Owners of small bench mills and drill stands want to move work under the spindle by program instead of by hand wheels. They need a miniature motorised XY cross table that bolts to the machine's bed and takes their vices and clamps. It is a middle-priced product, so cost matters, but accuracy may not be given up for it.

The owner supplies the controller: 24 V, 3 A in all, two-phase stepper drivers, the stop button, and a nine-pin D-sub socket for each axis. Each axis must find its zero by itself after power-up and stay put when power is cut. Running into the end of a stroke by mistake must do no damage. The table works among chips and light oil at room temperature, and owners must be able to take up wear themselves.

The bed has four M4 threads on a rectangle 84 mm wide and 40 mm deep. It ends 90 mm in front of the front pair, and parts beyond that edge may hang below it. Clamps use T-slots 12 mm wide and 5 mm high inside, with a 6 mm mouth.

The maker builds small machine tools. It can pay for a few dedicated tools, but has no labour for hand scraping or fitting.

| Target | Value |
|---|---|
| Yearly volume | 2,000 |
| Stroke, X and Y | 150 and 70 mm |
| Speed | 10 mm/s |
| Full motor step | 0.01 mm or finer |
| Lost motion at reversal, uncompensated | at most 0.15 mm |
| Vice and work | 3 kg |
| Cutting force, any direction | 50 N |
| Feed force for short spells, each axis | 250 N |
| Clamping face | at least 200 x 60 mm |
| Highest point above bed | at most 50 mm |
| Length x depth at mid-stroke, without cables | at most 380 x 290 mm |
| Mass without cables | at most 3 kg |

# The design

**What the loads ask for**

The cutting force is small, but the overhang isn't. At the right end of X, the middle of the table stands 70 mm from the Y screw, and a motor on the table's end stands about 250 mm from it. The Y guide's right edge is only 29 mm out. Payload and motor then tip the table with 30 N x 41 mm + 3.6 N x 222 mm = 2.0 N m, so the guides must hold down as well as carry.

For feed, about 45 N of moving weight and 50 N of downward cutting give 14 N of friction at a coefficient of 0.15. With 50 N of cutting along the axis and some drag from the guides, I allow 100 N. The 250 N for short spells sets the motor.

**Two dovetails within 50 mm**

Round rods with ball bushes are the obvious alternative. Two 8 mm rods over the table's 234 mm span would sag FL³/48EI = 0.16 mm with 25 N on each. That is more than the whole allowance for lost motion. Dovetails support the slide along its length and trap it against tipping.

Both guides have 60 degree flanks, 8 mm high. The base has a 4 mm flange, which puts the top of its dovetail at 12 mm. The table's dovetail runs from 24 to 32 mm, and 11 mm of table above it brings the top to 43 mm. The screws cross at 12 and 23.5 mm, partly inside channels in the two profiles. A 3.3 mm web of the saddle passes between them.

The saddle is 77 mm long on Y. Between end plates 150 mm apart, that leaves 73 mm of movement. On X it is 68 mm wide, and the stops leave about 155 mm.

**A screw that holds without power**

A ball screw would save torque, but it can be driven backwards, so the table could creep when power is cut. An M6 x 1 thread at about 25 % efficiency locks itself. With 200 steps a turn, its full step is 0.005 mm, and 10 mm/s needs 600 rpm.

The 100 N load needs 100 x 1 / (2π x 0.25) = 64 N mm, and 250 N needs 159 N mm. A NEMA 17 stepper, 47 mm long, should give about 170 N mm at 600 rpm and 350 N mm at low speed. That makes 270 N running and 550 N at a stall, and everything in the thrust path has to survive the stall.

The longest free length in compression is about 187 mm, on X at home. With a 4.77 mm core, it buckles at π²EI/L² = 1,470 N. The motor sits in line with the screw. A belt could fold it back, but the length fits the limit without one.

**Thrust at one end, float at the other**

The idle plate of each axis holds a 626 ball bearing, clamped on the screw between two jammed nuts and a lock nut. It takes thrust both ways. Its outer ring is pressed in against a 2 mm lip, and two pan-head screws lap its inner side by 0.9 mm. The motor end runs in a sintered bush and is free to grow. An Oldham coupling, rated 0.7 N m, takes up the offset between motor and screw.

Each end plate has two M3 screws and two dowels. The worst case is Y stalled at either end. The saddle's foot presses on the end plate 7.5 mm below the top of the rails, where the plate pries, and the screws lie only 3.2 mm below it. Together they take 550 x 7.5 / 3.2 = 1,290 N. The nearer one gets 24.3 / 44.6 of that, about 700 N, or 140 MPa on its 5.03 mm².

**Play that the owner can take up**

Two brass nuts lie back to back in a pocket of the saddle. One bears on the far wall, and two set screws in the near wall push the other toward it until no thread play is left. The nuts float 0.2 mm to each side, so they don't bend the screw. Each guide has a brass gib with three set screws and lock nuts, which replaces scraping.

**Finding zero and ending the stroke**

A small switch sits inside each motor mount. The saddle works it by a pin through the motor plate. It opens about 1.7 mm before the saddle meets that plate, which is the home stop. Y ends on the idle plate. On X the jam nuts stand 10.4 mm out of the idle plate, so two pins standing 11 mm out meet the saddle first. No stroke ends on a turning part.

**Which pieces earn tooling**

- Base and table are 6063-T6 extrusions, sawn and then milled on pads, flanks and ends. The die forms the T-slots and channels. In cast iron the two would weigh about 1.1 kg more and break the mass limit.
- The saddle has two crossed guides, an arch and many pockets. It is die-cast in zinc, and only guides, nut pockets and holes are machined.
- The two motor mounts are one moulding in PA6-GF30. It has a switch pocket on each side, because switch and motor lie half a turn round on X. The switch pins are moulded in acetal.
- The four end plates have different outlines and need accurate bores in any case, so they are milled from 6061-T6 bar.
- The screws are C45, with die-cut threads and turned ends. Nuts and gibs start as drawn brass flat.

Motors, bearings, bushes, couplings, switches and fasteners are bought.

**Cables**

Each axis has one cable, forked at the motor, with a plug for the owner's nine-pin D-sub socket. One branch plugs into the motor, and the other enters the mount to the switch. A crimped collar behind the mount's shoulder takes the pull. The Y cable leaves to the front left and the X cable to the rear right.

**Assembly and service**

The saddle goes onto the base, and the nut pairs drop in from above. Gib, screw, idle plate and motor plate of Y follow. The drive is built aside, slid onto the screw, and its coupling tightened through a notch under the mount. Then the table slides on, and X is built the same way. Ways and screws are greased as they go together.

A 1.5 mm key reaches the take-up screws beside the lead screws, so play is adjusted without dismantling. Worn nuts lift out once the table is off and the lead screws are drawn. With Y at home, all four bed screws are uncovered.

**Check against the brief**

- Strokes: met, with about 155 and 73 mm of movement between stops, less 1.7 mm at the switch, against 150 and 70 mm.
- Step: met, 0.005 of the 0.01 mm allowed.
- Speed and 250 N of feed force: not met yet. The 250 N exceeds the bearing's limit of about 240 N, so the bearing must be replaced. Guide friction also takes 14 of the motor's 270 N, which leaves only 6 N for drag in the nuts. That drag must be measured, and a stronger motor chosen if it takes too much.
- Payload and cutting force: the feed has more than twice the force needed; stiffness is to be tested.
- Lost motion: estimated at 0.10 mm, mostly play in the single bearing; to be tested.
- Holding without power: met by the self-locking thread: 25 % efficiency, where driving back takes over 50 %.
- Finding zero: met by a home switch on each axis.
- Taking up wear: met, by screws at gibs and nuts.
- Chips and oil: not shown; the Y screw needs a cover, which isn't in the model yet, before a test.
- Supply: 2 x (10.7 + 4.5) W = 30 W of the 72 W by calculation; to be tested.
- Bed: met, by four holes for M4 on 84 x 40 mm; nothing hangs below the base until 91 mm in front of the front screws.
- Clamping face: met, 234 x 70 mm against 200 x 60 mm, with three slots 12 x 5 mm under a 6 mm mouth.
- Height: met, 44.5 of 50 mm, over the X motor mount.
- Length and depth: met, 338.5 x 257 of 380 x 290 mm.
- Mass: met, at an estimated 2.4 of 3 kg.
- Running into a stop: not met yet. The stops are in place, but a stall overloads the bearing, which must be replaced before repeated stalls are tested.
- Yearly volume and cost: not costed; tool and piece prices at 2,000 a year have to be worked out before release.

Some weak spots stay open. The 250 N feed, and far more a stall, exceeds the bearing's axial limit of about 240 N. Each idle plate needs a bearing pair that bears 550 N, in a deeper seat. The X mount stands 1.5 mm above the table top, so work that overhangs the right end must be packed up until the table is made 2 mm thicker. The T-slots open only at the left. The Y motor hangs 9 mm below the base, and the Y screw lies open to chips.

design.py (build123d, millimetres) builds the pieces and their assembly, and ends with product, the parts list, where each made piece names the folder of its shop programs. Its other words: bodies: what moves as one, the first standing still; joins: how the copies of a body hold; joints: a tree, each at 0 in the pose drawn; stops: copies that meet at the end of a range; couples: gears, screws, belts and cables; followers: pushed along until they touch; cables: drawn only; order: each copy with the way it comes from, and how far; show: about six seconds of the product at work; stands: false if it is held, hung or bolted down; mounted: what a wall, door or bench holds; carries: the load of its use; yearly: how many are made in a year; spec: the ratings, loads, sizes and flows of such a product; drives: what moves each axis; tools: tool points with their payload; tolerances: datums, sizes and fits that matter, by piece. Part 1 of 2:

FILE: design.py
"""Miniature motorised XY cross table: two crossed dovetail slides, each driven by a stepper motor through an M6 x 1 lead screw."""
import math

from build123d import *


# Heights count from the base's underside; x and y from the point where the two lead screws cross.
# Pieces at the end of a profile have Z along the screw, outward from the end plate's outer face, and Y up.

# Axes
Y_AXIS, X_AXIS = 12, 23.5  # heights of the lead screws
Y_TRAVEL, X_TRAVEL = 70, 150  # rated strokes
LEAD_D, LEAD = 6, 1  # ISO M6 x 1: 0.005 mm a full step
CORE = {3: 2.5, 4: 3.3, 6: 5}  # tap drills
PITCH = {3: 0.5, 4: 0.7, 6: 1}
CLEAR = {3: 3.4, 4: 4.5}  # clearance holes
LEAD_IN = 0.3
MOTOR_WAY = {"y": -1, "x": 1}  # the end of each profile that carries its motor
WIRED_TURN = {"y": 0, "x": 180}  # switch and motor lie half a turn round on X, so that its cable leaves to the rear

# Dovetail guides
FLANK = 60
RUN = 1 / math.tan(math.radians(FLANK))  # a flank's run for each mm of height
DOVE_H, DOVE_LAND, DOVE_PLAY = 8, 0.6, 0.03
JAW_GAP = 0.5  # between the saddle's jaws and the profile's shoulders
PAD_W, LEDGE_DROP, CHANNEL_W = 7.3, 1, 34.6
PROFILE_R = 0.5

# Base
BASE_W, BASE_L, BASE_FRONT, FLANGE_T = 94, 150, -83, 4
BASE_REAR = BASE_FRONT + BASE_L
RAIL_TOP = FLANGE_T + DOVE_H
RAIL_W, RAIL_X = 55, 2  # the dovetail stands off centre, to leave room for the gib
FIX_D, FIX_X, FIX_Y = 4, 84, (0, 40)  # four holes for M4 fixing screws, all uncovered with Y at home

# Table
PLATE_T = 8
TABLE_L, TABLE_W, TABLE_TOP, TABLE_T = 250, 70, 43, 11  # the length runs over the two flush end plates
PROFILE_L = TABLE_L - 2 * PLATE_T
TABLE_UNDER = TABLE_TOP - TABLE_T
SLIDE_Z = TABLE_UNDER - DOVE_H
SLIDE_W, SLIDE_Y, CHANNEL_TOP = 60, -1.5, 31.5  # dovetail and screw channel under the table
SLOT_PITCH, SLOT_W, SLOT_MOUTH, SLOT_H, SLOT_LIP = 25, 12, 6, 5, 2.5  # T-slots 12 x 6 x 5
SLOT_DEEP = SLOT_LIP + SLOT_H
RULE_Z, RULE_W, RULE_DEEP = 37, 5.5, 1.2  # groove for a rule in the front edge

# Saddle
SADDLE_W, SADDLE_X, SADDLE_FRONT, SADDLE_REAR = 68, 1, -41.5, 35.5  # at its foot; its rear stops Y before the table's end plates can
SADDLE_FOOT, SADDLE_TOP = FLANGE_T + JAW_GAP, TABLE_UNDER - JAW_GAP
SADDLE_DRAFT, CORE_DRAFT, BROW_Z = 3, 2, 23  # the front slopes back from BROW_Z, parallel to the X gib
ARCH_W, ARCH_CROWN, ARCH_SPRING, ARCH_TOP = 42, 20, 13, 19.5
INDEX_X, INDEX_W, INDEX_H, INDEX_L = -13, 1.6, 0.5, 6  # raised index mark
DECK_W, DECK_Z = 43, 23  # floor between the X pads
TROUGH_W, TROUGH_Z = 16, 19.8  # way for the X screw
WEB_W, WEB_Z = 22, 16.5  # web under the trough
TOP_CORES = [(-24, 8), (25.5, 10)]  # x and width of the cored pockets from above
TOP_CORE_L, TOP_CORE_Z = 44, 16.3
LOW_CORES = [(-31.5, 10), (27.5, 9)]  # y and length of the cored pockets from below
LOW_CORE_W, LOW_CORE_Z, VAULT_W = 42, 20, 34  # the vault joins them
SIDE_CORES = [(-31.5, 11), (29, 7)]  # y and length of the cored pockets in both sides
SIDE_CORE_H, SIDE_CORE_Z, SIDE_CORE_X, CORE_R = 6, 18, 24, 0.8
STOP_W, STOP_H, STOP_OUT, STOP_DRAFT = 6, 3, 0.25, 1  # pads that end the X stroke
HOME_PAD_Z, FAR_PAD_Z = 13, 22.5  # one on the right for the motor plate, two on the left for the stop pins

# Gibs
GIB_T, GIB_R, GIB_BEVEL = 2, 0.5, 20  # drawn flat with round edges; its bevelled ends lead it in, and lie flush with the saddle
GIB_W = {"y": 8, "x": 6}  # the Y gib fills its tunnel down to the base's flange, so that it can't slip off its screws' line
GIB_BACK = 0.25  # room behind a gib, which its screws take up
GIB_SCREW_D, GIB_SCREW_L = 3, 10
GIB_SEAT_D, GIB_SEAT = 3.2, 0.6  # recesses for the screw tips
GIB_PITCH, GIB_OFFSET = {"y": 29.5, "x": 26}, {"y": 0.8, "x": 0.7}  # the screws bear off the gib's middle, toward the guide's corner

# Drive nuts: two lie back to back in each pocket, which takes their thrust on the screw's axis and lets them float across that axis
NUT_W, NUT_H, NUT_R, NUT_FLANGE = 15, 9, 0.5, 2.3  # drawn flat with round edges
NOSE_W, NOSE_L = 8.4, 3
NUT_POCKET_L, NUT_FLOAT, NUT_POCKET_R = 12.03, 0.2, 3.2
NUT_BOSS, NUT_BOSS_R, NUT_WAY = (19.5, 21), 5, 7  # the screw passes through both end walls
NUT_BOSS_BACK = 10.5  # from the pocket's middle to the face of the thicker wall, which is tapped
TAKE_UP_D, TAKE_UP_L, TAKE_UP_PITCH = 3, 8, 12  # two set screws push one nut on until the other meets the far wall and no play is left
TAKE_UP_GAP = 0.5  # at the nose of the pushed nut: 0 to one pitch, as its thread falls
Y_NUT_AT, X_NUT_AT, Y_BOSS_Z, X_BOSS_Z = -15.5, -15, 5.2, 28.5

# End plates, milled and anodised black
PLATE_UP, PLATE_DOWN = TABLE_TOP - X_AXIS, Y_AXIS  # above and below the screw
EAR_H, EAR_R, PLATE_R = 24, 2.2, 0.5
NOTCH_W, NOTCH_DEEP = 12.8, SLOT_DEEP + 0.3  # square-cornered, clear of the T-slots' whole section
BEARING_D, BEARING_B, RACE_D = 19, 6, 10.2  # ball bearing 626-2Z
SHOULDER_D, BEARING_PRESS = 14.5, 0.02  # a seat in the tight part of N7 keeps the outer ring still when the thrust reverses
KEEPER_X, KEEPER_D, KEEPER_L = 12.6, 4, 8  # pan-head screws, seated on the plate, whose heads lap the flush outer ring
STOP_PIN_D, STOP_PIN_L, STOP_PIN_DEEP, STOP_PIN_AT = 4, 16, 5, (19.5, -3.5)  # two pins in the X idle plate stop the saddle short of the jam nuts
BUSH_D, BUSH_L, JOURNAL_D, JOURNAL_PLAY, NECK_HOLE = 8, 4, 4, 0.03, 5.5  # sintered bush 4 x 8 x 4
END_SCREW_D, END_SCREW_L, SINK_HEAD, SINK_D = 3, 20, 6.72, 6.8  # countersunk screws into the profile
PORTS = {"y": (RAIL_X, 44.6, 8.8), "x": (0, 43, 28.5)}  # middle, pitch and height of each pair, in the profile's section
PORT_THREAD, PORT_DEEP = 14, 17
DOWEL_D, DOWEL_L, DOWEL_DEEP, DOWEL_PLAY, DOWEL_PRESS = 2, 8, 5, 0.03, 0.02  # dowels that locate the plates
DOWELS = {"y": (RAIL_X, 42.2, 2.5), "x": (0, 25, 38)}

# Lead screws
NECK_D, NECK_L, STUB_L, STUB_TIP = 4.5, 17.5, 6.5, 0.6
SEAT_L = 4  # plain seat between the two threads, inside the bearing: the ground rod's own 6 h6
Y_TIP, X_TIP = 11.5, 9  # beyond the idle plates
M6_AF, M6_H, LOCK_H = 10, 5.2, 7  # jam nuts and lock nut
FLAT_DEEP, FLAT_L = 0.5, 5  # flat for the set screw

# Motor mount
MOUNT_L, MOUNT_DRAFT, MOUNT_WALL = 32.5, 0.5, 2.5
WING_L, SHOULDER_L = 12, 22  # where the sloping shoulders begin and end
TOWER_W, TOWER_R, TOWER_AT, TOWER_BEVEL = 42, 4, 6.5, 1.8
PARTING = TOWER_AT + TOWER_BEVEL
STEP_TOP, STEP_FOOT = 4, 6.3  # the underside steps up to the plate, to clear the bed
ROOM_W, ROOM_TOP, FLOOR_T = 37.6, 18.6, 4  # inside of the tower
MOUNT_X, MOUNT_Y, MOUNT_BORE, MOUNT_SEAT, MOUNT_SCREW_L = 58, 13, 6, 3, 10
LEAD_HOLE, LEAD_HOLE_D = (-25, 11.5), 3.8  # one on each side, half a turn apart
RELIEF_D, RELIEF_L, RELIEF_SEAT = 4.8, 3, 9.5  # a collar, crimped on the switch lead, bears on a shoulder behind that hole
RELIEF_PLAY, RELIEF_PRESS = 0.2, 0.04  # in its well, and in the seat at the well's foot
SLIT_W, SLIT_DEEP, SLIT_TURN = 1.5, 4.5, -50  # way for the two cores out of the collar's well
WEB_T, LIP_L, LEDGE_W = 1.5, 2, 1  # webs that shut the mount against the plate and hold the switch
KEY_W, KEY_DEEP = 3.6, 6  # notch in the underside for the key that tightens the coupling
PEG_D, PEG_L, PEG_PLAY = 6, 1.5, 0.3  # hollow pegs round the two upper screws locate the mount
HUB_HOLE, PILOT_PLAY, DRIVE_SCREW_D = 18, 0.2, 3  # M3 screws hold the mount and the motor

# Stepper motor, NEMA 17
MOTOR_W, MOTOR_L, CAP_D, STACK_D, FRONT_CAP, REAR_CAP = 42, 47, 54, 50, 7.5, 9.3
MOTOR_HOLES, MOTOR_THREAD, MOTOR_SCREW_L, PILOT_D, PILOT_H = 31, 4.5, 8, 22, 2
SHAFT_D, SHAFT_L, SHAFT_FLAT, ROTOR_D, BACK_HOLE = 5, 20, 15, 22, 8.5
TIE_BORE, TIE_SEAT = 6, 2.6
PACKS, SEAM_W, SEAM_DEEP = 15, 0.5, 0.05
MARK_X, MARK_D = 3, 0.7  # a row of notches on each side, one in each pack
SOCKET_W, SOCKET_T, SOCKET_OUT, LEDGE_T, LEDGE_OUT = 16, 5.2, 6, 3.7, 4
PLUG_W, PLUG_L, PLUG_GRIP = 13.8, 6.85, 0.04  # JST PHR-6
PLUG_OUT = PLUG_L + 1
SOCKET_Z = LEDGE_T + SOCKET_T / 2 - MOTOR_L

# Oldham coupling with blind bores: it bottoms on the motor's shaft, and is tightened on the screw last, wherever that stands
HUB_D, HUB_L, HUB_BORE_L, HUB_PLAY = 16, 7, 6.5, 0.02
DISC_T, TONGUE_W, TONGUE_H = 4, 4, 1.5
GRUB_D, GRUB_L, GRUB_AT = 3, 5, 3

# Reference switch: a long-stroke detector switch in a pocket of the mount, worked by a pin through the plate
SWITCH_L, SWITCH_T, SWITCH_H, SWITCH_PLAY, SWITCH_SUNK = 13.3, 5.3, 7, 0.2, 0.1
PLUNGER_D, PLUNGER_AT, PLUNGER_OUT, PLUNGER_STROKE = 2, 2.85, 3.5, 3.3  # it opens after 0.8 +- 0.3
ZH_SOCKET, ZH_PLUG, ZH_PITCH = (4.6, 6, 4), (3.4, 4.5, 4), 1.5  # JST ZH, two ways
PIN_AT, PIN_D, PIN_PLAY, PIN_OUT = (-15, 6.5), 2.5, 0.2, 3.3
PIN_BORE, PIN_BORE_DEEP = 3.6, 5
GATE_FLAT = 1.2  # from the pin's axis to a flat on its head, which keeps the gate's vestige off the bore
COLLAR_T = PIN_BORE_DEEP - PLUNGER_OUT + SWITCH_SUNK
SWITCH_AT = (PIN_AT[0], PIN_AT[1] - PLUNGER_AT)
TRIP = 1.7  # the switch opens this far before the saddle meets the plate

# Cables and their D-sub 9 plugs
TRUNK_D, BRANCH_D, TAIL_D, WIRE_D = 5.5, 3.6, 3, 1
HOOD_W, HOOD_T, HOOD_L, HOOD_NECK = 34, 15, 36, 14
DSUB_FLANGE, DSUB_SCREWS = (30.8, 12.5), 25  # IEC 60807, shell size E

# Places that follow from the sizes
TAN_DRAFT = math.tan(math.radians(SADDLE_DRAFT))
SIN_FLANK, COS_FLANK = math.sin(math.radians(FLANK)), math.cos(math.radians(FLANK))
SADDLE_Y = (SADDLE_FRONT + SADDLE_REAR) / 2
BROW_Y = SADDLE_FRONT + (BROW_Z - SADDLE_FOOT) * TAN_DRAFT
GIB_GAP = GIB_BACK / SIN_FLANK
GIB_ROOM = GIB_T / SIN_FLANK + GIB_GAP
Y_GIB_L = SADDLE_REAR - SADDLE_FRONT - 2 * (RAIL_TOP - DOVE_H / 2 - SADDLE_FOOT) * TAN_DRAFT
X_GIB_L = SADDLE_W - 2 * (SLIDE_Z + DOVE_H / 2 - SADDLE_FOOT) * TAN_DRAFT
Y_GIB_SLANT = 90 - FLANK + SADDLE_DRAFT  # the Y screws stand square to the saddle's side, not to the gib
Y_HOME = BASE_FRONT - SADDLE_FRONT  # the saddle meets the motor plate
HOME_PAD_X, FAR_PAD_X = (SADDLE_X + side * (SADDLE_W / 2 + STOP_OUT) for side in (1, -1))
X_HOME = HOME_PAD_X - PROFILE_L / 2
Y_FAR = BASE_REAR - SADDLE_REAR  # the far stops lie a few millimetres past the rated travel
X_FAR = (PROFILE_L / 2 - STOP_PIN_L + STOP_PIN_DEEP + FAR_PAD_X
         + (X_AXIS + STOP_PIN_AT[1] - STOP_PIN_D / 2 - SADDLE_FOOT) * math.tan(math.radians(STOP_DRAFT)))
UP = (Align.CENTER, Align.CENTER, Align.MIN)
DOWN = (Align.CENTER, Align.CENTER, Align.MAX)


def pair(x, y):
    return [(-x, y), (x, y)]


def mirrored(half):
    """An outline that is symmetric about its second axis, from its right half."""
    return half + [(-u, v) for u, v in reversed(half)]


def turned(points, degrees):
    c, s = math.cos(math.radians(degrees)), math.sin(math.radians(degrees))
    return [(x * c - y * s, x * s + y * c) for x, y in points]


# ---------------------------------------------------------------- profiles

def rail(edge, side, face, way, stock):
    """One dovetail rail, from the root of its flank over the pad to the channel. way is 1 if the pad looks up."""
    tip, out = face + way * stock, stock / SIN_FLANK
    land = edge - side * DOVE_LAND * RUN
    return [(edge - side * (DOVE_H * RUN - out), face - way * DOVE_H), (land, face - way * (DOVE_LAND + out / RUN)), (land, tip),
            (edge - side * PAD_W, tip), (edge - side * PAD_W, face - way * LEDGE_DROP), (side * CHANNEL_W / 2, face - way * LEDGE_DROP)]


def base_outline(stock=0):
    """Corners (x, z) of the base's section, with stock on pads and flanks."""
    right, left = (rail(RAIL_X + side * RAIL_W / 2, side, RAIL_TOP, 1, stock) for side in (1, -1))
    return [(BASE_W / 2, 0), (BASE_W / 2, FLANGE_T), *right, (CHANNEL_W / 2, FLANGE_T),
            (-CHANNEL_W / 2, FLANGE_T), *left[::-1], (-BASE_W / 2, FLANGE_T), (-BASE_W / 2, 0)]


def table_outline(stock=0):
    """Corners (y, z) of the table's section, with stock on top, pads and flanks."""
    top, lip, floor, half = TABLE_TOP + stock, TABLE_TOP - SLOT_LIP, TABLE_TOP - SLOT_DEEP, TABLE_W / 2
    slot = mirrored([(SLOT_MOUTH / 2 + LEAD_IN, top), (SLOT_MOUTH / 2, TABLE_TOP - LEAD_IN), (SLOT_MOUTH / 2, lip), (SLOT_W / 2, lip), (SLOT_W / 2, floor)])
    slots = [(y + k * SLOT_PITCH, z) for k in (1, 0, -1) for y, z in slot]
    rule = [(-half, RULE_Z + RULE_W / 2), (RULE_DEEP - half, RULE_Z + RULE_W / 2), (RULE_DEEP - half, RULE_Z - RULE_W / 2), (-half, RULE_Z - RULE_W / 2)]
    front, rear = (rail(SLIDE_Y + side * SLIDE_W / 2, side, SLIDE_Z, -1, stock) for side in (-1, 1))
    return [(half, TABLE_UNDER), (half, top), *slots, (-half, top), *rule, (-half, TABLE_UNDER), *front,
            (-CHANNEL_W / 2, CHANNEL_TOP), (CHANNEL_W / 2, CHANNEL_TOP), *rear[::-1]]


def end_plane(axis, way, beyond=0):
    """The plane at one end of the Y or X profile, on its lead screw; way is the sign of the end."""
    if axis == "y":
        return Plane((0, BASE_FRONT + BASE_L / 2 + way * (BASE_L / 2 + beyond), Y_AXIS), (-way, 0, 0), (0, way, 0))
    return Plane((way * (PROFILE_L / 2 + beyond), 0, X_AXIS), (0, way, 0), (way, 0, 0))


def on_end(holes, axis, way):
    """A pair of holes of a profile's section, in the plane of one end."""
    middle, pitch, z = holes[axis]
    turn, height = (-way, Y_AXIS) if axis == "y" else (way, X_AXIS)
    return [(turn * middle + side * pitch / 2, z - height) for side in (-1, 1)]


def end_holes(axis):
    """Tapped holes and dowel holes in both ends of a profile."""
    with BuildPart() as holes:
        for way in (-1, 1):
            with Locations(end_plane(axis, way)):
                with Locations(*on_end(PORTS, axis, way)):
                    Cylinder(END_SCREW_D / 2, PORT_THREAD, align=DOWN)
                    Cylinder(CORE[END_SCREW_D] / 2, PORT_DEEP, align=DOWN)
                with Locations(*on_end(DOWELS, axis, way)):
                    Cylinder((DOWEL_D - DOWEL_PRESS) / 2, DOWEL_DEEP, align=DOWN)
    return holes.part


def fixing_holes():
    return [at for y in FIX_Y for at in pair(FIX_X / 2, y)]


def make_base():
    with BuildPart() as base:
        with BuildSketch(Plane.XZ.offset(-BASE_REAR)) as section:
            Polygon(*base_outline(), align=None)
            fillet(section.vertices().filter_by(lambda v: abs(v.X) in (BASE_W / 2, CHANNEL_W / 2)), PROFILE_R)
        extrude(amount=BASE_L)
        with Locations(*[(x, y, FLANGE_T) for x, y in fixing_holes()]):
            Hole(CLEAR[FIX_D] / 2)
        add(end_holes("y"), mode=Mode.SUBTRACT)
    return base.part


def make_table():
    with BuildPart() as table:
        with BuildSketch(Plane.YZ) as section:
            Polygon(*table_outline(), align=None)
            fillet(section.vertices().filter_by(lambda v: abs(v.X) in (TABLE_W / 2, CHANNEL_W / 2) or v.Y == TABLE_TOP - SLOT_DEEP), PROFILE_R)
        extrude(amount=PROFILE_L / 2, both=True)
        add(end_holes("x"), mode=Mode.SUBTRACT)
    return table.part


# ---------------------------------------------------------------- saddle, gibs and nuts

Y_GUIDE = (RAIL_X - RAIL_W / 2 - GIB_ROOM - DOVE_PLAY, RAIL_X + RAIL_W / 2 + DOVE_PLAY)  # corners of the female dovetails
X_GUIDE = (SLIDE_Y - SLIDE_W / 2 - GIB_ROOM - DOVE_PLAY, SLIDE_Y + SLIDE_W / 2 + DOVE_PLAY)
GIB_UP = {axis: GIB_T * RUN + width / 2 - 0.1 for axis, width in GIB_W.items()}  # the gib's middle, along the flank from the guide's corner
# Gibs have X along their length and Z out of their back, on which the origin lies.
Y_GIB = Plane((Y_GUIDE[0] + GIB_GAP + GIB_UP["y"] * COS_FLANK, SADDLE_Y, RAIL_TOP - GIB_UP["y"] * SIN_FLANK), (0, 1, 0), (-SIN_FLANK, 0, -COS_FLANK))
X_GIB = Plane((SADDLE_X, X_GUIDE[0] + GIB_GAP + GIB_UP["x"] * COS_FLANK, SLIDE_Z + GIB_UP["x"] * SIN_FLANK), (1, 0, 0), (0, -SIN_FLANK, COS_FLANK))
SADDLE_SIDE = Plane((SADDLE_X - SADDLE_W / 2, 0, SADDLE_FOOT), (0, 1, 0), (-1, 0, TAN_DRAFT))
SADDLE_BROW = Plane((0, BROW_Y, BROW_Z), (1, 0, 0), X_GIB.z_dir)


def gib_seats(axis):
    """Where the three screw tips bear in a gib, with Z along the screws."""
    slant = Y_GIB_SLANT if axis == "y" else 0
    return [Pos(k * GIB_PITCH[axis], -GIB_OFFSET[axis], -GIB_SEAT) * Rot(slant, 0, 0) for k in (-1, 0, 1)]


def gib_tips(axis):
    return [(Y_GIB if axis == "y" else X_GIB).location * seat for seat in gib_seats(axis)]


def gib_mouths(axis):
    """Where the gib screws leave the saddle."""
    face = SADDLE_SIDE if axis == "y" else SADDLE_BROW
    return [tip * Pos(0, 0, -face.to_local_coords(tip.position).Z) for tip in gib_tips(axis)]


def guide_outline(corners, floor, way, stock=0):
    """Section of a female dovetail that opens upward (way 1) or downward."""
    low, high = corners[0] + stock * (RUN + 1 / SIN_FLANK), corners[1] - stock * (RUN + 1 / SIN_FLANK)
    floor += way * stock
    return [(low, floor), (high, floor), (high - DOVE_H * RUN, floor + way * DOVE_H), (low + DOVE_H * RUN, floor + way * DOVE_H)]


# Nuts have their thread along X and their shoulders at the origin; they drop into their pockets from above.
Y_NUT = Plane((0, Y_NUT_AT, Y_AXIS), (0, 1, 0), (0, 0, 1))
X_NUT = Plane((X_NUT_AT, 0, X_AXIS), (1, 0, 0), (0, 0, 1))
NUT_POCKET, NUT_FLOOR = (NUT_POCKET_L, NUT_W + 2 * NUT_FLOAT), -NUT_H / 2 - NUT_FLOAT
NUT_SEATS = [(Y_NUT, DECK_Z - Y_AXIS), (X_NUT, X_BOSS_Z - X_AXIS)]  # each with the height of its pocket's mouth
SEATED_NUT, PUSHED_NUT = Pos(NUT_POCKET_L / 2 - NOSE_L, 0), Rot(0, 0, 180) * Pos(NUT_POCKET_L / 2 - NOSE_L - TAKE_UP_GAP, 0)
TAKE_UP_TIPS = [seat.location * PUSHED_NUT * Pos(0, side * TAKE_UP_PITCH / 2) * Rot(0, 90, 0) for seat in (Y_NUT, X_NUT) for side in (-1, 1)]  # Z along the screws


def saddle_block():
    """The saddle's drafted outside."""
    with BuildPart() as block:
        with BuildSketch(Plane.XY.offset(SADDLE_FOOT)):
            with Locations((SADDLE_X, SADDLE_Y)):
                Rectangle(SADDLE_W, SADDLE_REAR - SADDLE_FRONT)
        extrude(amount=SADDLE_TOP - SADDLE_FOOT, taper=SADDLE_DRAFT)
        split(bisect_by=SADDLE_BROW, keep=Keep.BOTTOM)
        with BuildSketch(SADDLE_BROW):
            with Locations((INDEX_X, (SADDLE_TOP - BROW_Z) / SIN_FLANK - INDEX_L / 2 - INDEX_H)):
                SlotOverall(INDEX_L, INDEX_W, rotation=90)
        extrude(amount=INDEX_H, taper=40)
        for places, top in (([(HOME_PAD_X - STOP_H / 2, 0)], HOME_PAD_Z), ([(FAR_PAD_X + STOP_H / 2, y) for y, _ in pair(*STOP_PIN_AT)], FAR_PAD_Z)):
            with BuildSketch(Plane.XY.offset(SADDLE_FOOT)):
                with Locations(*places):
                    Rectangle(STOP_H, STOP_W)
            extrude(amount=top - SADDLE_FOOT, taper=STOP_DRAFT)
    return block.part


def saddle_underside():
    """The arch over the Y screw and the cored pockets, less the web that hangs into it."""
    with BuildPart() as room:
        with BuildSketch(Plane.XZ):
            with Locations((SADDLE_X, 0)):
                lean = ARCH_SPRING * math.tan(math.radians(CORE_DRAFT))
                Polygon(*mirrored([(ARCH_W / 2 + lean, 0), (ARCH_W / 2, ARCH_SPRING), (ARCH_CROWN / 2, ARCH_TOP)]), align=None)
        extrude(amount=SADDLE_W, both=True)
        with BuildSketch():
            for y, length in LOW_CORES:
                with Locations((SADDLE_X, y)):
                    RectangleRounded(LOW_CORE_W, length, 2)
            (front, _), (rear, _) = LOW_CORES
            with Locations((SADDLE_X, (front + rear) / 2)):
                Rectangle(VAULT_W, rear - front)
        extrude(amount=LOW_CORE_Z, taper=CORE_DRAFT)
        with BuildSketch(Plane.XY.offset(WEB_Z)):
            Rectangle(SADDLE_W, WEB_W)
        extrude(amount=LOW_CORE_Z + 1 - WEB_Z, taper=-CORE_DRAFT, mode=Mode.SUBTRACT)
    return room.part


def saddle_topside():
    """The deck between the X pads, the trough for the X screw and the cored pockets."""
    with BuildPart() as room:
        pockets = [((SADDLE_X, SLIDE_Y), (2 * SADDLE_W, DECK_W), DECK_Z), ((SADDLE_X, 0), (2 * SADDLE_W, TROUGH_W), TROUGH_Z)]
        for at, size, z in pockets + [((x, SLIDE_Y), (width, TOP_CORE_L), TOP_CORE_Z) for x, width in TOP_CORES]:
            with BuildSketch(Plane.XY.offset(z)):
                with Locations(at):
                    RectangleRounded(*size, 2)
            extrude(amount=TABLE_TOP - z, taper=-CORE_DRAFT)
            fillet(room.edges().filter_by_position(Axis.Z, z - 0.01, z + 0.01), CORE_R)
    return room.part


def saddle_side(side):
    """The pockets that take the bulk out of the corners between the two guides."""
    with BuildPart() as room:
        with BuildSketch(Plane((SADDLE_X + side * SIDE_CORE_X, 0, SIDE_CORE_Z), (0, 1, 0), (side, 0, 0))):
            for y, length in SIDE_CORES:
                with Locations((y, 0)):
                    RectangleRounded(length, SIDE_CORE_H, 2)
        extrude(amount=SADDLE_W / 2 + 5, taper=-CORE_DRAFT)
        fillet(room.edges().group_by(Axis.X)[0 if side > 0 else -1], CORE_R)
    return room.part


def nut_bosses():
    """The Y boss hangs into the base's channel, and the X boss stands in the table's."""
    bosses = []
    for seat, tip, root, beyond in ((Y_NUT, Y_BOSS_Z, LOW_CORE_Z + 1, saddle_topside()), (X_NUT, X_BOSS_Z, TOP_CORE_Z - 0.1, saddle_underside())):
        with BuildPart() as boss:
            with BuildSketch(Plane((seat.origin.X, seat.origin.Y, tip), seat.x_dir, (0, 0, root - tip))):
                with Locations((-NUT_BOSS_BACK, 0)):
                    RectangleRounded(*NUT_BOSS, NUT_BOSS_R, align=(Align.MIN, Align.CENTER))
            extrude(amount=abs(root - tip), taper=-CORE_DRAFT)
            add(beyond, mode=Mode.SUBTRACT)
        bosses.append(boss.part)
    return bosses


def make_saddle():
    with BuildPart() as saddle:
        add(saddle_block())
        add([saddle_underside(), saddle_topside(), saddle_side(-1), saddle_side(1)], mode=Mode.SUBTRACT)
        with BuildSketch(Plane.XZ):
            Polygon(*guide_outline(Y_GUIDE, RAIL_TOP, -1), align=None)
        extrude(amount=SADDLE_W, both=True, mode=Mode.SUBTRACT)
        with BuildSketch(Plane.YZ):
            Polygon(*guide_outline(X_GUIDE, SLIDE_Z, 1), align=None)
        extrude(amount=SADDLE_W, both=True, mode=Mode.SUBTRACT)
        add(nut_bosses())
        for seat, mouth in NUT_SEATS:
            with BuildSketch(seat.offset(NUT_FLOOR)):
                RectangleRounded(*NUT_POCKET, NUT_POCKET_R)
            extrude(amount=mouth - NUT_FLOOR, mode=Mode.SUBTRACT)
            with BuildSketch(seat.offset(mouth - LEAD_IN)):
                RectangleRounded(*NUT_POCKET, NUT_POCKET_R)
            extrude(amount=LEAD_IN, taper=-45, mode=Mode.SUBTRACT)
            with Locations(seat.location * Pos(NUT_BOSS[0] / 2 - NUT_BOSS_BACK, 0) * Rot(0, 90, 0)):
                Cylinder(NUT_WAY / 2, NUT_BOSS[0] + 2, mode=Mode.SUBTRACT)
        with Locations(*gib_tips("y"), *gib_tips("x")):
            Cylinder(GIB_SCREW_D / 2, GIB_SCREW_L, align=UP, mode=Mode.SUBTRACT)
        with Locations(*TAKE_UP_TIPS):
            Cylinder(TAKE_UP_D / 2, TAKE_UP_L + 1, align=UP, mode=Mode.SUBTRACT)
    return saddle.part


def gib(length, axis):
    with BuildPart() as strip:
        with BuildSketch(Plane.YZ):
            RectangleRounded(GIB_W[axis], GIB_T, GIB_R, align=(Align.CENTER, Align.MAX))
        extrude(amount=length / 2, both=True)
        for end in (-1, 1):
            split(bisect_by=Plane((end * length / 2, 0, -GIB_T), z_dir=(end, 0, math.tan(math.radians(GIB_BEVEL)))), keep=Keep.BOTTOM)
        with Locations(*gib_seats(axis)):
            Cylinder(GIB_SEAT_D / 2, 2 * GIB_T, align=UP, mode=Mode.SUBTRACT)
    return strip.part


def make_y_gib():
    return gib(Y_GIB_L, "y")


def make_x_gib():
    return gib(X_GIB_L, "x")


def make_drive_nut():
    with BuildPart() as nut:
        with BuildSketch(Plane.YZ):
            RectangleRounded(NUT_W, NUT_H, NUT_R)
        extrude(amount=-NUT_FLANGE)
        Box(NOSE_L, NOSE_W, NUT_H, align=(Align.MIN, Align.CENTER, Align.CENTER))
        with Locations(Location((NOSE_L, 0, 0), (0, 90, 0)), Location((-NUT_FLANGE, 0, 0), (0, -90, 0))):
            CounterSinkHole(LEAD_D / 2, LEAD_D / 2 + LEAD_IN, NOSE_L, 90)
    return nut.part


# ---------------------------------------------------------------- end plates

def plate_outline(name):
    """Corners (x, y, radius) of an end plate, anticlockwise."""
    half, wide, low, ear = TABLE_W / 2, BASE_W / 2, -PLATE_DOWN, EAR_H - PLATE_DOWN
    right = {"y idle": [(wide, low), (wide, ear)],
             "y motor": [(wide, low), (wide, ear), (half, ear), (half, PLATE_UP)]}.get(name, [(half, low), (half, PLATE_UP)])
    return [(x, y, EAR_R if (abs(x), y) == (half, ear) else PLATE_R) for x, y in mirrored(right)]


def plate_blank(axis, way):
    corners = plate_outline(f"{axis} {'motor' if way == MOTOR_WAY[axis] else 'idle'}")
    with BuildPart() as plate:
        with BuildSketch() as face:
            Polygon(*[(x, y) for x, y, _ in corners], align=None)
            for x, y, radius in corners:
                fillet(face.vertices().sort_by_distance((x, y, 0))[0], radius)
        extrude(amount=-PLATE_T)
        with Locations(*on_end(PORTS, axis, way)):
            CounterSinkHole(CLEAR[END_SCREW_D] / 2, SINK_D / 2, counter_sink_angle=90)
        with Locations(*[(x, y, -PLATE_T) for x, y in on_end(DOWELS, axis, way)]):
            Cylinder((DOWEL_D + DOWEL_PLAY) / 2, DOWEL_DEEP, align=UP, mode=Mode.SUBTRACT)
            Cone(DOWEL_D / 2 + LEAD_IN, DOWEL_D / 2, LEAD_IN, align=UP, mode=Mode.SUBTRACT)
    return plate.part


def idle_plate(axis):
    with BuildPart() as plate:
        add(plate_blank(axis, -MOTOR_WAY[axis]))
        Hole(SHOULDER_D / 2)
        with Locations((0, 0, -PLATE_T)):
            seat = (BEARING_D - BEARING_PRESS) / 2
            Cylinder(seat, BEARING_B, align=UP, mode=Mode.SUBTRACT)
            Cone(seat + LEAD_IN, seat, LEAD_IN, align=UP, mode=Mode.SUBTRACT)
        with Locations(*pair(KEEPER_X, 0)):
            Hole(KEEPER_D / 2)
    return plate.part


def peg_places():
    return pair(MOUNT_X / 2, MOUNT_Y / 2)


def mount_holes():
    return peg_places() + pair(MOUNT_X / 2, -MOUNT_Y / 2)


def motor_plate(axis):
    turn = WIRED_TURN[axis]
    with BuildPart() as plate:
        add(plate_blank(axis, MOTOR_WAY[axis]))
        CounterBoreHole(NECK_HOLE / 2, BUSH_D / 2, BUSH_L)
        Cone(BUSH_D / 2, BUSH_D / 2 + LEAD_IN, LEAD_IN, align=DOWN, mode=Mode.SUBTRACT)
        with Locations(*mount_holes()):
            Hole(DRIVE_SCREW_D / 2)
        with Locations(*peg_places()):
            CounterSinkHole(PEG_D / 2, PEG_D / 2 + LEAD_IN, PEG_L + LEAD_IN, 90)
        with Locations(*turned([PIN_AT], turn)):
            CounterBoreHole(PIN_D / 2, PIN_BORE / 2, PIN_BORE_DEEP)
            Cone(PIN_BORE / 2, PIN_BORE / 2 + LEAD_IN, LEAD_IN, align=DOWN, mode=Mode.SUBTRACT)
    return plate.part


def make_y_idle_plate():
    return idle_plate("y")


def make_x_idle_plate():
    pin = (STOP_PIN_D - DOWEL_PRESS) / 2
    with BuildPart() as plate:
        add(idle_plate("x"))
        with BuildSketch():
            with Locations((0, PLATE_UP)), GridLocations(SLOT_PITCH, 0, 3, 1):
                Rectangle(NOTCH_W, 2 * NOTCH_DEEP)
        extrude(amount=-PLATE_T, mode=Mode.SUBTRACT)
        with Locations(*[(x, y, -PLATE_T) for x, y in pair(*STOP_PIN_AT)]):
            Cylinder(pin, STOP_PIN_DEEP, align=UP, mode=Mode.SUBTRACT)
            Cone(pin + LEAD_IN, pin, LEAD_IN, align=UP, mode=Mode.SUBTRACT)
    return plate.part


def make_y_motor_plate():
    return motor_plate("y")


def make_x_motor_plate():
    return motor_plate("x")


# ---------------------------------------------------------------- lead screws and couplings

NECK_END, JOURNAL_END = -PLATE_T - NECK_L, -BUSH_L - 1


def screw_tip(span, tip):
    return -(span + 2 * PLATE_T + tip)


def screw_threads(span, tip):
    """From and to along the screw: the lead thread, and the lock nut's beyond the bearing's seat."""
    bearing = -(PLATE_T + span + BEARING_B / 2)
    return [(NECK_END, bearing + SEAT_L / 2), (bearing - SEAT_L / 2, screw_tip(span, tip))]


def lead_screw(span, tip):
    end, journal, cone = screw_tip(span, tip), (JOURNAL_D - JOURNAL_PLAY) / 2, (LEAD_D - NECK_D) / 2
    with BuildPart() as screw:
        with BuildSketch(Plane.XZ):
            Polygon((0, end), (LEAD_D / 2 - cone, end), (LEAD_D / 2, end + cone), (LEAD_D / 2, NECK_END - cone), (NECK_D / 2, NECK_END),
                    (NECK_D / 2, JOURNAL_END - LEAD_IN), (journal, JOURNAL_END), (journal, STUB_L - STUB_TIP), (journal - STUB_TIP, STUB_L), (0, STUB_L), align=None)
        revolve(axis=Axis.Z)
        with Locations((0, JOURNAL_D / 2 - FLAT_DEEP, STUB_L)):
            Box(JOURNAL_D, JOURNAL_D, FLAT_L, align=(Align.CENTER, Align.MIN, Align.MAX), mode=Mode.SUBTRACT)
    return screw.part


def make_y_lead_screw():
    return lead_screw(BASE_L, Y_TIP)


def make_x_lead_screw():
    return lead_screw(PROFILE_L, X_TIP)


def hub(bore, turn):
    with BuildPart() as part:
        Cylinder(HUB_D / 2, HUB_L, align=UP)
        with BuildSketch(Plane.XY.offset(HUB_L)):
            Rectangle(2 * HUB_D, TONGUE_W, rotation=turn)
            Circle(HUB_D / 2, mode=Mode.INTERSECT)
        extrude(amount=TONGUE_H)
        Cylinder((bore + HUB_PLAY) / 2, HUB_BORE_L, align=UP, mode=Mode.SUBTRACT)
        chamfer(part.edges().group_by(Axis.Z)[0], LEAD_IN)
        with Locations(Location((0, 0, GRUB_AT), (-90, 0, 0))):
            Cylinder(GRUB_D / 2, HUB_D, align=UP, mode=Mode.SUBTRACT)
    return part.part


def make_screw_hub():
    return hub(JOURNAL_D, 0)


def make_motor_hub():
    return hub(SHAFT_D, 90)


def make_coupling_disc():
    with BuildPart() as disc:
        Cylinder(HUB_D / 2, DISC_T, align=UP)
        Box(2 * HUB_D, TONGUE_W, TONGUE_H, align=UP, mode=Mode.SUBTRACT)
        with Locations((0, 0, DISC_T)):
            Box(TONGUE_W, 2 * HUB_D, TONGUE_H, align=DOWN, mode=Mode.SUBTRACT)
    return disc.part


# ---------------------------------------------------------------- motor mount

def motor_holes():
    return pair(MOTOR_HOLES / 2, MOTOR_HOLES / 2) + pair(MOTOR_HOLES / 2, -MOTOR_HOLES / 2)


def lead_places():
    return [LEAD_HOLE, *turned([LEAD_HOLE], 180)]


def shoulders(inset):
    """What lies behind the two sloping shoulders, seen from above."""
    slope = (SHOULDER_L - WING_L) / (TABLE_W / 2 - TOWER_W / 2)
    ridge = WING_L + slope * TABLE_W / 2 - inset * math.hypot(1, slope)
    with BuildPart() as roof:
        with BuildSketch(Plane.XZ):
            Polygon((-ridge / slope - PLATE_T / slope, -PLATE_T), (ridge / slope + PLATE_T / slope, -PLATE_T), (0, ridge), align=None)
        extrude(amount=TOWER_W, both=True)
    return roof.part


def mount_outside():
    """Wings and tower, drafted both ways from the parting line."""
    outward, inward = Plane.XY.offset(PARTING), Plane((0, 0, PARTING), (1, 0, 0), (0, 0, -1))
    with BuildPart() as body:
        for plane, length in ((outward, MOUNT_L - PARTING - FLOOR_T), (inward, PARTING)):
            with BuildSketch(plane):
                RectangleRounded(TABLE_W, 2 * PLATE_UP, 0.8)
            extrude(amount=length, taper=MOUNT_DRAFT)
        add(shoulders(0), mode=Mode.INTERSECT)
        fillet(body.edges().filter_by_position(Axis.Z, WING_L - 0.5, SHOULDER_L), PLATE_R)
        with BuildPart():
            for plane, length in ((outward, MOUNT_L - PARTING), (inward, TOWER_BEVEL)):
                with BuildSketch(plane):
                    RectangleRounded(TOWER_W, TOWER_W, TOWER_R)
                extrude(amount=length, taper=MOUNT_DRAFT)
            with BuildSketch(Plane.YZ):  # the tower's roof and floor are bevelled down to the wings
                for side in (-1, 1):
                    foot, run = side * (PLATE_UP + 0.05), side * TOWER_BEVEL
                    Polygon((foot, TOWER_AT - 0.1), (foot + run, TOWER_AT - 0.1), (foot + run, PARTING - 0.1), align=None)
            extrude(amount=TOWER_W / 2, both=True, mode=Mode.SUBTRACT)
    return body.part


def mount_webs():
    """Walls along the screw. One shuts the underside against the plate, two fence the coupling off, and the rest make a switch pocket on each side."""
    (x, y), wide, long = SWITCH_AT, SWITCH_T + SWITCH_PLAY, SWITCH_L + SWITCH_PLAY
    under, fence, lip = -(y + long / 2 + WEB_T / 2), x + wide / 2 + WEB_T / 2, x - wide / 2 - WEB_T / 2
    walls = [((0, under), (TABLE_W, WEB_T), 0), *[(at, (WEB_T, TOWER_W), 0) for at in pair(fence, under + TOWER_W / 2)],
             *[(at, (2 * WEB_T, 2 * WEB_T), 0) for at in pair(TABLE_W / 2 - MOUNT_WALL, under + WEB_T)]]
    for end in (-1, 1):
        pocket = [((x, y + end * (long + WEB_T) / 2), (wide + 2 * WEB_T, WEB_T), 0),
                  ((lip, y + end * (long - LIP_L + WEB_T) / 2), (WEB_T, LIP_L + WEB_T), 0),
                  ((x, y + end * (long / 2 - LEDGE_W / 2)), (wide + WEB_T, LEDGE_W), SWITCH_SUNK + SWITCH_H)]
        walls += pocket + [((-u, -v), size, top) for (u, v), size, top in pocket]
    with BuildPart() as webs:
        for at, size, top in walls:
            with BuildSketch(Plane.XY.offset(top)):
                with Locations(at):
                    Rectangle(*size)
            extrude(amount=MOUNT_L - top, taper=-MOUNT_DRAFT)
    return webs.part


def mount_room():
    """The hollow that opens toward the plate, with grooves for the heads of the motor screws."""
    high = 2 * (PLATE_UP - MOUNT_WALL)
    with BuildPart() as room:
        with BuildSketch():
            RectangleRounded(TABLE_W - 2 * MOUNT_WALL, high, 1)
        extrude(amount=SHOULDER_L, taper=MOUNT_DRAFT)
        add(shoulders(MOUNT_WALL), mode=Mode.INTERSECT)
        with BuildSketch():
            Rectangle(MOTOR_HOLES, high)
        extrude(amount=MOUNT_L - FLOOR_T, taper=MOUNT_DRAFT)
        with BuildSketch():
            with Locations(*pair(MOTOR_HOLES / 2, 0)):
                RectangleRounded(ROOM_W - MOTOR_HOLES, 2 * ROOM_TOP, 2.5)
        extrude(amount=MOUNT_L - FLOOR_T, taper=MOUNT_DRAFT)
        with BuildSketch():
            with Locations(*mount_holes()):
                Circle(MOUNT_BORE / 2 + 1.5)
        extrude(amount=SHOULDER_L, taper=-MOUNT_DRAFT, mode=Mode.SUBTRACT)
        with BuildSketch():
            with Locations(*lead_places()):
                Circle((RELIEF_D + RELIEF_PLAY) / 2 + 1.2)
        extrude(amount=SHOULDER_L, taper=-MOUNT_DRAFT, mode=Mode.SUBTRACT)
        add(mount_webs(), mode=Mode.SUBTRACT)
        with BuildSketch():
            with Locations((0, -HUB_D / 2)):
                Rectangle(KEY_W, PLATE_UP - HUB_D / 2, align=(Align.CENTER, Align.MAX))
        extrude(amount=KEY_DEEP, taper=2)
        with BuildSketch(Plane.YZ):
            Polygon((-PLATE_DOWN, 0), (-PLATE_DOWN - 0.1, STEP_TOP), (-PLATE_UP - 0.5, STEP_FOOT), (-PLATE_UP - 0.5, 0), align=None)
        extrude(amount=TABLE_W / 2 + 1, both=True)
    return room.part


def mount_bores():
    """What enters from the motor's side: screw holes and the seat for the motor's pilot."""
    with BuildPart() as bores:
        with BuildSketch(Plane.XY.offset(MOUNT_SEAT)):
            with Locations(*mount_holes()):
                Circle(MOUNT_BORE / 2)
        extrude(amount=SHOULDER_L, taper=-MOUNT_DRAFT)
        with Locations(*mount_holes()):
            Cylinder(CLEAR[DRIVE_SCREW_D] / 2, MOUNT_SEAT, align=UP)
        with Locations((0, 0, MOUNT_L)):
            Cylinder(HUB_HOLE / 2, FLOOR_T, align=DOWN)
            Cylinder((PILOT_D + PILOT_PLAY) / 2, PILOT_H + 0.3, align=DOWN)
            Cone((PILOT_D + PILOT_PLAY) / 2, (PILOT_D + PILOT_PLAY) / 2 + LEAD_IN, LEAD_IN, align=DOWN)
            with Locations(*motor_holes()):
                Cylinder(CLEAR[DRIVE_SCREW_D] / 2, FLOOR_T, align=DOWN)
    return bores.part


def lead_holes():
    """Ways for the switch lead, with wells for its collar and slits for its cores."""
    with BuildPart() as holes:
        with BuildSketch(Plane.XY.offset(SHOULDER_L)):
            with Locations(*lead_places()):
                Circle(LEAD_HOLE_D / 2)
        extrude(amount=RELIEF_SEAT - SHOULDER_L, taper=-MOUNT_DRAFT)
        with BuildSketch(Plane((0, 0, RELIEF_SEAT), (1, 0, 0), (0, 0, -1))):
            with Locations(*[(x, -y) for x, y in lead_places()]):
                Circle((RELIEF_D - RELIEF_PRESS) / 2)
        extrude(amount=RELIEF_L)
        with BuildSketch(Plane((0, 0, RELIEF_SEAT - RELIEF_L), (1, 0, 0), (0, 0, -1))):
            with Locations(*[(x, -y) for x, y in lead_places()]):
                Circle((RELIEF_D + RELIEF_PLAY) / 2)
        extrude(amount=RELIEF_SEAT - RELIEF_L, taper=-MOUNT_DRAFT)
        with BuildSketch():
            with Locations(*[Location(at, SLIT_TURN + turn) for at, turn in zip(lead_places(), (0, 180))]):
                Rectangle(RELIEF_D, SLIT_W, align=(Align.MIN, Align.CENTER))
        extrude(amount=SLIT_DEEP, taper=1)
    return holes.part


def mount_pegs():
    with BuildPart() as pegs:
        with Locations(*peg_places()):
            Cylinder((PEG_D - PEG_PLAY) / 2, PEG_L, align=DOWN)
            chamfer(pegs.edges().group_by(Axis.Z)[0], LEAD_IN)
            Hole(CLEAR[DRIVE_SCREW_D] / 2)
    return pegs.part


def make_motor_mount():
    with BuildPart() as mount:
        add(mount_outside())
        for hollow in (mount_room(), mount_bores(), lead_holes()):
            add(hollow, mode=Mode.SUBTRACT)
        add(mount_pegs())
    return mount.part


# ---------------------------------------------------------------- reference switch

def make_switch_pin():
    with BuildPart() as pin:
        with Locations((0, 0, -PIN_BORE_DEEP)):
            Cylinder((PIN_D - PIN_PLAY) / 2, PLATE_T - PIN_BORE_DEEP + PIN_OUT, align=DOWN)
            Cylinder((PIN_BORE - PIN_PLAY) / 2, COLLAR_T, align=UP)
        split(bisect_by=Plane((0, GATE_FLAT, 0), z_dir=(0, 1, 0)), keep=Keep.BOTTOM)
        chamfer(pin.edges().group_by(Axis.Z)[0], LEAD_IN)
    return pin.part


def make_switch_case():
    """Its top lies on z = 0, and its plunger points to -z."""
    with BuildPart() as case:
        Box(SWITCH_T, SWITCH_L, SWITCH_H, align=UP)
        chamfer(case.edges().group_by(Axis.Z)[-1], LEAD_IN)
        with Locations((0, PLUNGER_AT)):
            Cylinder(PLUNGER_D / 2 + 0.05, PLUNGER_STROKE + 2, align=UP, mode=Mode.SUBTRACT)
    return case.part


def make_switch_plunger():
    with BuildPart() as plunger:
        with Locations((0, PLUNGER_AT, -PLUNGER_OUT)):
            Cylinder(PLUNGER_D / 2, PLUNGER_OUT + 2, align=UP)
        fillet(plunger.edges().group_by(Axis.Z)[0], PLUNGER_D / 4)
    return plunger.part


def make_switch_socket():
    thick, wide, long = ZH_PLUG
    with BuildPart() as socket:
        with Locations((0, 0, SWITCH_H)):
            Box(*ZH_SOCKET, align=UP)
        with Locations((0, 0, SWITCH_H + 1)):
            Box(thick, wide - PLUG_GRIP, long, align=UP, mode=Mode.SUBTRACT)
            Box(thick, ZH_PITCH, long, align=(Align.MIN, Align.CENTER, Align.MIN), mode=Mode.SUBTRACT)  # keyway
    return socket.part


def make_switch_plug():
    with BuildPart() as plug:
        with Locations((0, 0, SWITCH_H + 1)):
            Box(*ZH_PLUG, align=UP)
            Box(ZH_SOCKET[0] / 2, ZH_PITCH, ZH_PLUG[2], align=(Align.MIN, Align.CENTER, Align.MIN))  # key
    return plug.part


# ---------------------------------------------------------------- stepper motor: flange on z = 0, shaft up, socket at +x

def motor_slice(top, length, corner_d, radius=0.5):
    with BuildPart() as block:
        with BuildSketch(Plane.XY.offset(top)) as outline:
            Rectangle(MOTOR_W, MOTOR_W)
            Circle(corner_d / 2, mode=Mode.INTERSECT)
            fillet(outline.vertices(), radius)
        extrude(amount=-length)
    return block.part


def make_motor_front_cap():
    with BuildPart() as cap:
        add(motor_slice(0, FRONT_CAP, CAP_D))
        Cylinder(PILOT_D / 2, PILOT_H, align=UP)
        chamfer(cap.edges().group_by(Axis.Z)[-1], LEAD_IN)
        Hole(SHAFT_D / 2 + 0.05)
        with Locations(*motor_holes()):
            Hole(DRIVE_SCREW_D / 2)
    return cap.part


def make_motor_stator():
    length = MOTOR_L - FRONT_CAP - REAR_CAP
    with BuildPart() as pack:
        add(motor_slice(0, length / PACKS, STACK_D, 3))
        for end in (0, -1):
            face = pack.faces().sort_by(Axis.Z)[end]
            chamfer(face.edges(), SEAM_DEEP, SEAM_W / 2, reference=face)
        with Locations((0, 0, -length / PACKS / 2)), PolarLocations(0, 4), Locations((-MARK_X, MOTOR_W / 2)):
            Box(MARK_D, MARK_D, MARK_D, rotation=(0, 0, 45), mode=Mode.SUBTRACT)
    with BuildPart() as stator:
        with Locations(*[(0, 0, -FRONT_CAP - k * length / PACKS) for k in range(PACKS)]):
            add(pack.part)
        Hole(ROTOR_D / 2 + 0.1, MOTOR_L)
        with Locations(*motor_holes()):
            Hole(DRIVE_SCREW_D / 2 + 0.1, MOTOR_L)
    return stator.part


def make_motor_rear_cap():
    with BuildPart() as cap:
        add(motor_slice(REAR_CAP - MOTOR_L, REAR_CAP, CAP_D))
        chamfer(cap.edges().group_by(Axis.Z)[0], LEAD_IN)
        with Locations((MOTOR_W / 2 - 1, 0, -MOTOR_L)):
            Box(LEDGE_OUT + 1, SOCKET_W, LEDGE_T, align=(Align.MIN, Align.CENTER, Align.MIN))
        with Locations(Location((0, 0, -MOTOR_L), (180, 0, 0))):
            CounterBoreHole(SHAFT_D / 2 + 0.05, BACK_HOLE / 2, TIE_SEAT, REAR_CAP)
            with Locations(*motor_holes()):
                CounterBoreHole(DRIVE_SCREW_D / 2 + 0.1, TIE_BORE / 2, TIE_SEAT, REAR_CAP)
    return cap.part


def make_motor_rotor():
    with BuildPart() as rotor:
        with Locations((0, 0, SHAFT_L)):
            Cylinder(SHAFT_D / 2, SHAFT_L + MOTOR_L - TIE_SEAT, align=DOWN)
        chamfer(rotor.edges().group_by(Axis.Z)[-1], LEAD_IN)
        with Locations((0, 0, -FRONT_CAP - 0.1)):
            Cylinder(ROTOR_D / 2, MOTOR_L - FRONT_CAP - REAR_CAP - 0.2, align=DOWN)
        with Locations((0, SHAFT_D / 2 - FLAT_DEEP, SHAFT_L)):
            Box(SHAFT_D, SHAFT_D, SHAFT_FLAT, align=(Align.CENTER, Align.MIN, Align.MAX), mode=Mode.SUBTRACT)
    return rotor.part


def make_motor_tie_screws():
    with BuildPart() as screws:
        with Locations(*[Location((x, y, TIE_SEAT - MOTOR_L), (180, 0, 0)) for x, y in motor_holes()]):
            add(pan_screw(DRIVE_SCREW_D, MOTOR_L - TIE_SEAT - MOTOR_THREAD - 0.5))
    return screws.part


def make_motor_socket():
    with BuildPart() as socket:
        with Locations((MOTOR_W / 2, 0, SOCKET_Z)):
            Box(SOCKET_OUT, SOCKET_W, SOCKET_T, align=(Align.MIN, Align.CENTER, Align.CENTER))
        with Locations((MOTOR_W / 2 + 1, 0, SOCKET_Z)):
            Box(SOCKET_OUT, PLUG_W - PLUG_GRIP, SOCKET_T - 1.4, align=(Align.MIN, Align.CENTER, Align.CENTER), mode=Mode.SUBTRACT)
        with Locations((MOTOR_W / 2 + 2, 0, SOCKET_Z)):  # keyway
            Box(SOCKET_OUT, SOCKET_W / 2, SOCKET_T, align=(Align.MIN, Align.CENTER, Align.MIN), mode=Mode.SUBTRACT)
    return socket.part

def make_motor_plug():
    with BuildPart() as plug:
        with Locations((MOTOR_W / 2 + 1, 0, SOCKET_Z)):
            Box(PLUG_L, PLUG_W, SOCKET_T - 1.4, align=(Align.MIN, Align.CENTER, Align.CENTER))
        with Locations((MOTOR_W / 2 + 2, 0, SOCKET_Z)):  # key
            Box(PLUG_OUT - 2, SOCKET_W / 2, SOCKET_T / 2, align=(Align.MIN, Align.CENTER, Align.MIN))
    return plug.part


# ---------------------------------------------------------------- standard parts

def socket_cut(across, top, deep):
    with BuildPart() as key:
        with BuildSketch(Plane.XY.offset(top)):
            RegularPolygon(across / 2, 6, major_radius=False)
        extrude(amount=-deep)
    return key.part


def shank(d, length):
    with BuildPart() as rod:
        Cylinder(d / 2, length, align=DOWN)
        chamfer(rod.edges().group_by(Axis.Z)[0], 0.12 * d)
    return rod.part


def cap_screw(length):
    """ISO 4762 M3."""
    with BuildPart() as screw:
        add(shank(3, length))
        Cylinder(5.5 / 2, 3, align=UP)
        chamfer(screw.edges().group_by(Axis.Z)[-1], 0.25)
        add(socket_cut(2.5, 3, 1.6), mode=Mode.SUBTRACT)
    return screw.part


def pan_screw(d, length):
    """ISO 7045."""
    head_d, head_h = {3: (5.6, 2.4), 4: (8, 3.1)}[d]
    with BuildPart() as screw:
        add(shank(d, length))
        Cylinder(head_d / 2, head_h, align=UP)
        fillet(screw.edges().group_by(Axis.Z)[-1], 0.55 * head_h)
        with BuildSketch(Plane.XY.offset(head_h)):
            Rectangle(d, d / 4)
            Rectangle(d / 4, d)
        extrude(amount=-head_h / 2, mode=Mode.SUBTRACT)
    return screw.part


def set_screw(length):
    """ISO 4026 M3."""
    with BuildPart() as screw:
        add(shank(3, length))
        add(socket_cut(1.5, 0, 2), mode=Mode.SUBTRACT)
    return screw.part


def hex_nut(d, across, high):
    """ISO 4032."""
    with BuildPart() as nut:
        Cylinder(across * 0.58, high, align=UP)
        chamfer(nut.edges().filter_by(GeomType.CIRCLE), across * 0.085)
        add(socket_cut(across, high, high), mode=Mode.INTERSECT)
        Hole(d / 2)
    return nut.part


def make_lock_nut():
    """ISO 7040 M6."""
    with BuildPart() as nut:
        add(hex_nut(LEAD_D, M6_AF, M6_H))
        Cylinder(4.7, LOCK_H, align=UP)
        fillet(nut.edges().group_by(Axis.Z)[-1], 1)
        Hole(LEAD_D / 2)
    return nut.part


def make_end_screw():
    """ISO 10642 M3."""
    with BuildPart() as screw:
        add(shank(END_SCREW_D, END_SCREW_L))
        Cone(END_SCREW_D / 2, SINK_HEAD / 2, (SINK_HEAD - END_SCREW_D) / 2, align=DOWN)
        add(socket_cut(2, 0, 1.3), mode=Mode.SUBTRACT)
    return screw.part


def dowel_pin(d, length):
    """ISO 2338."""
    with BuildPart() as dowel:
        Cylinder(d / 2, length, align=UP)
        chamfer(dowel.edges().filter_by(GeomType.CIRCLE), d / 10)
    return dowel.part


def ring(outer, inner, length):
    with BuildPart() as part:
        Cylinder(outer / 2, length, align=UP)
        Hole(inner / 2)
        chamfer(part.edges().filter_by(GeomType.CIRCLE), 0.2)
    return part.part


def make_bearing_outer():
    with BuildPart() as race:
        add(ring(BEARING_D, RACE_D + 0.1, BEARING_B))
        with Locations((0, 0, 0), (0, 0, BEARING_B)):  # the shields lie below the ring's faces
            Cylinder(BEARING_D / 2 - 1.3, 0.6, mode=Mode.SUBTRACT)
        with Locations((0, 0, 0.3), (0, 0, BEARING_B - 0.3)):  # their crimped rims
            Torus(BEARING_D / 2 - 2.2, 0.3, mode=Mode.SUBTRACT)
    return race.part


def dsub_rear():
    """Flange and insulator of the plug, which the halves of the hood close over."""
    with BuildPart() as rear:
        with BuildSketch(Plane.YZ.offset(HOOD_L - 1)):
            RectangleRounded(*DSUB_FLANGE, 1)
        extrude(amount=-0.8)
        with BuildSketch(Plane.YZ.offset(HOOD_L)):
            RectangleRounded(19.3, 10.7, 2.6)
        extrude(amount=-6)
    return rear.part


def make_dsub_hood():
    """The cable enters at the origin, and the plug points along +x."""
    with BuildPart() as hood:
        with BuildSketch() as plan:
            half = [(0, HOOD_NECK / 2), (HOOD_L / 6, HOOD_NECK / 2), (HOOD_L * 0.6, HOOD_W / 2), (HOOD_L, HOOD_W / 2)]
            Polygon(*[(x, -y) for x, y in half], *half[::-1], align=None)
            fillet(plan.vertices(), 2)
        extrude(amount=HOOD_T / 2, both=True)
        chamfer(hood.edges().group_by(Axis.Z)[0] + hood.edges().group_by(Axis.Z)[-1], 1)
        add(dsub_rear(), mode=Mode.SUBTRACT)
        with BuildSketch(Plane.YZ.offset(HOOD_L)):
            with Locations(*pair(DSUB_SCREWS / 2, 0)):  # 4-40 UNC jack screws
                Circle(1.4)
        extrude(amount=4)
    return hood.part


def make_dsub_shell():
    with BuildPart() as shell:
        add(dsub_rear())
        with BuildSketch(Plane.YZ.offset(HOOD_L)) as mouth:
            Trapezoid(18.6, 9.2, 80)
            fillet(mouth.vertices(), 2.6)
            offset(amount=-0.4, mode=Mode.SUBTRACT)
            with Locations(*[(2.77 * k, -1.42) for k in range(-2, 3)], *[(2.77 * (k + 0.5), 1.42) for k in range(-2, 2)]):
                Circle(0.5)
        extrude(amount=5.9)
    return shell.part


# ---------------------------------------------------------------- places

BED = Pos(0, 0, MOTOR_W / 2 - Y_AXIS)  # the base is bolted on the machine's bed, and the Y motor hangs in front of it
MOTOR_END = {a: BED * end_plane(a, way, PLATE_T).location for a, way in MOTOR_WAY.items()}
IDLE_END = {a: BED * end_plane(a, -way, PLATE_T).location for a, way in MOTOR_WAY.items()}
WIRED_END = {a: MOTOR_END[a] * Rot(0, 0, turn) for a, turn in WIRED_TURN.items()}
FLIP = Rot(180, 0, 0)
MOTOR = Pos(0, 0, MOUNT_L) * Rot(0, 180, 0)
SPINDLE = {a: end * Rot(0, 0, 180) for a, end in MOTOR_END.items()}  # flats and set screws look down, to the notch for the key
MOTOR_HUB = MOTOR * Pos(0, 0, SHAFT_L - HUB_BORE_L)
SCREW_HUB = Pos(0, 0, MOTOR_HUB.position.Z - 2 * HUB_L - DISC_T)
SWITCH = Pos(*SWITCH_AT, SWITCH_SUNK)
BEARING = Pos(0, 0, -PLATE_T)
Y_PLUG = Location((-120, -275, HOOD_T / 2))
X_PLUG = Location((150, 215, HOOD_T / 2), (0, 0, 180))  # behind the table, so that its cable swings in a slack loop


def on_plates(holes):
    """The places of a pair of holes on all four end plates."""
    return [end[a] * Pos(*at) for a, way in MOTOR_WAY.items() for end, side in ((IDLE_END, -way), (MOTOR_END, way)) for at in on_end(holes, a, side)]


def grub(bore):
    return Pos(0, bore / 2 - FLAT_DEEP + GRUB_L, GRUB_AT) * Rot(-90, 0, 0)


if __name__ == "__main__":
    mount, nut, pin = make_motor_mount(), make_drive_nut(), make_switch_pin()
    screw_hub, disc, motor_hub = make_screw_hub(), make_coupling_disc(), make_motor_hub()
    front_cap, stator, rear_cap, rotor = make_motor_front_cap(), make_motor_stator(), make_motor_rear_cap(), make_motor_rotor()
    tie_screws, socket, plug, hood, shell = make_motor_tie_screws(), make_motor_socket(), make_motor_plug(), make_dsub_hood(), make_dsub_shell()
    case, plunger, switch_socket, switch_plug = make_switch_case(), make_switch_plunger(), make_switch_socket(), make_switch_plug()
    outer_ring, inner_ring, bush = make_bearing_outer(), ring(RACE_D, LEAD_D, BEARING_B), ring(BUSH_D, JOURNAL_D, BUSH_L)
    jam_nut, lock_nut, gib_nut = hex_nut(LEAD_D, M6_AF, M6_H), make_lock_nut(), hex_nut(GIB_SCREW_D, 5.5, 2.4)
    gib_screw, grub_screw, end_screw, keeper = set_screw(GIB_SCREW_L), set_screw(GRUB_L), make_end_screw(), pan_screw(KEEPER_D, KEEPER_L)
    dowel, stop_pin, take_up_screw = dowel_pin(DOWEL_D, DOWEL_L), dowel_pin(STOP_PIN_D, STOP_PIN_L), set_screw(TAKE_UP_L)
    mount_screw, motor_screw, collar = cap_screw(MOUNT_SCREW_L), cap_screw(MOTOR_SCREW_L), ring(RELIEF_D, BRANCH_D, RELIEF_L)
    assembly = Compound(children=[
        BED * make_base(),  # Base-1
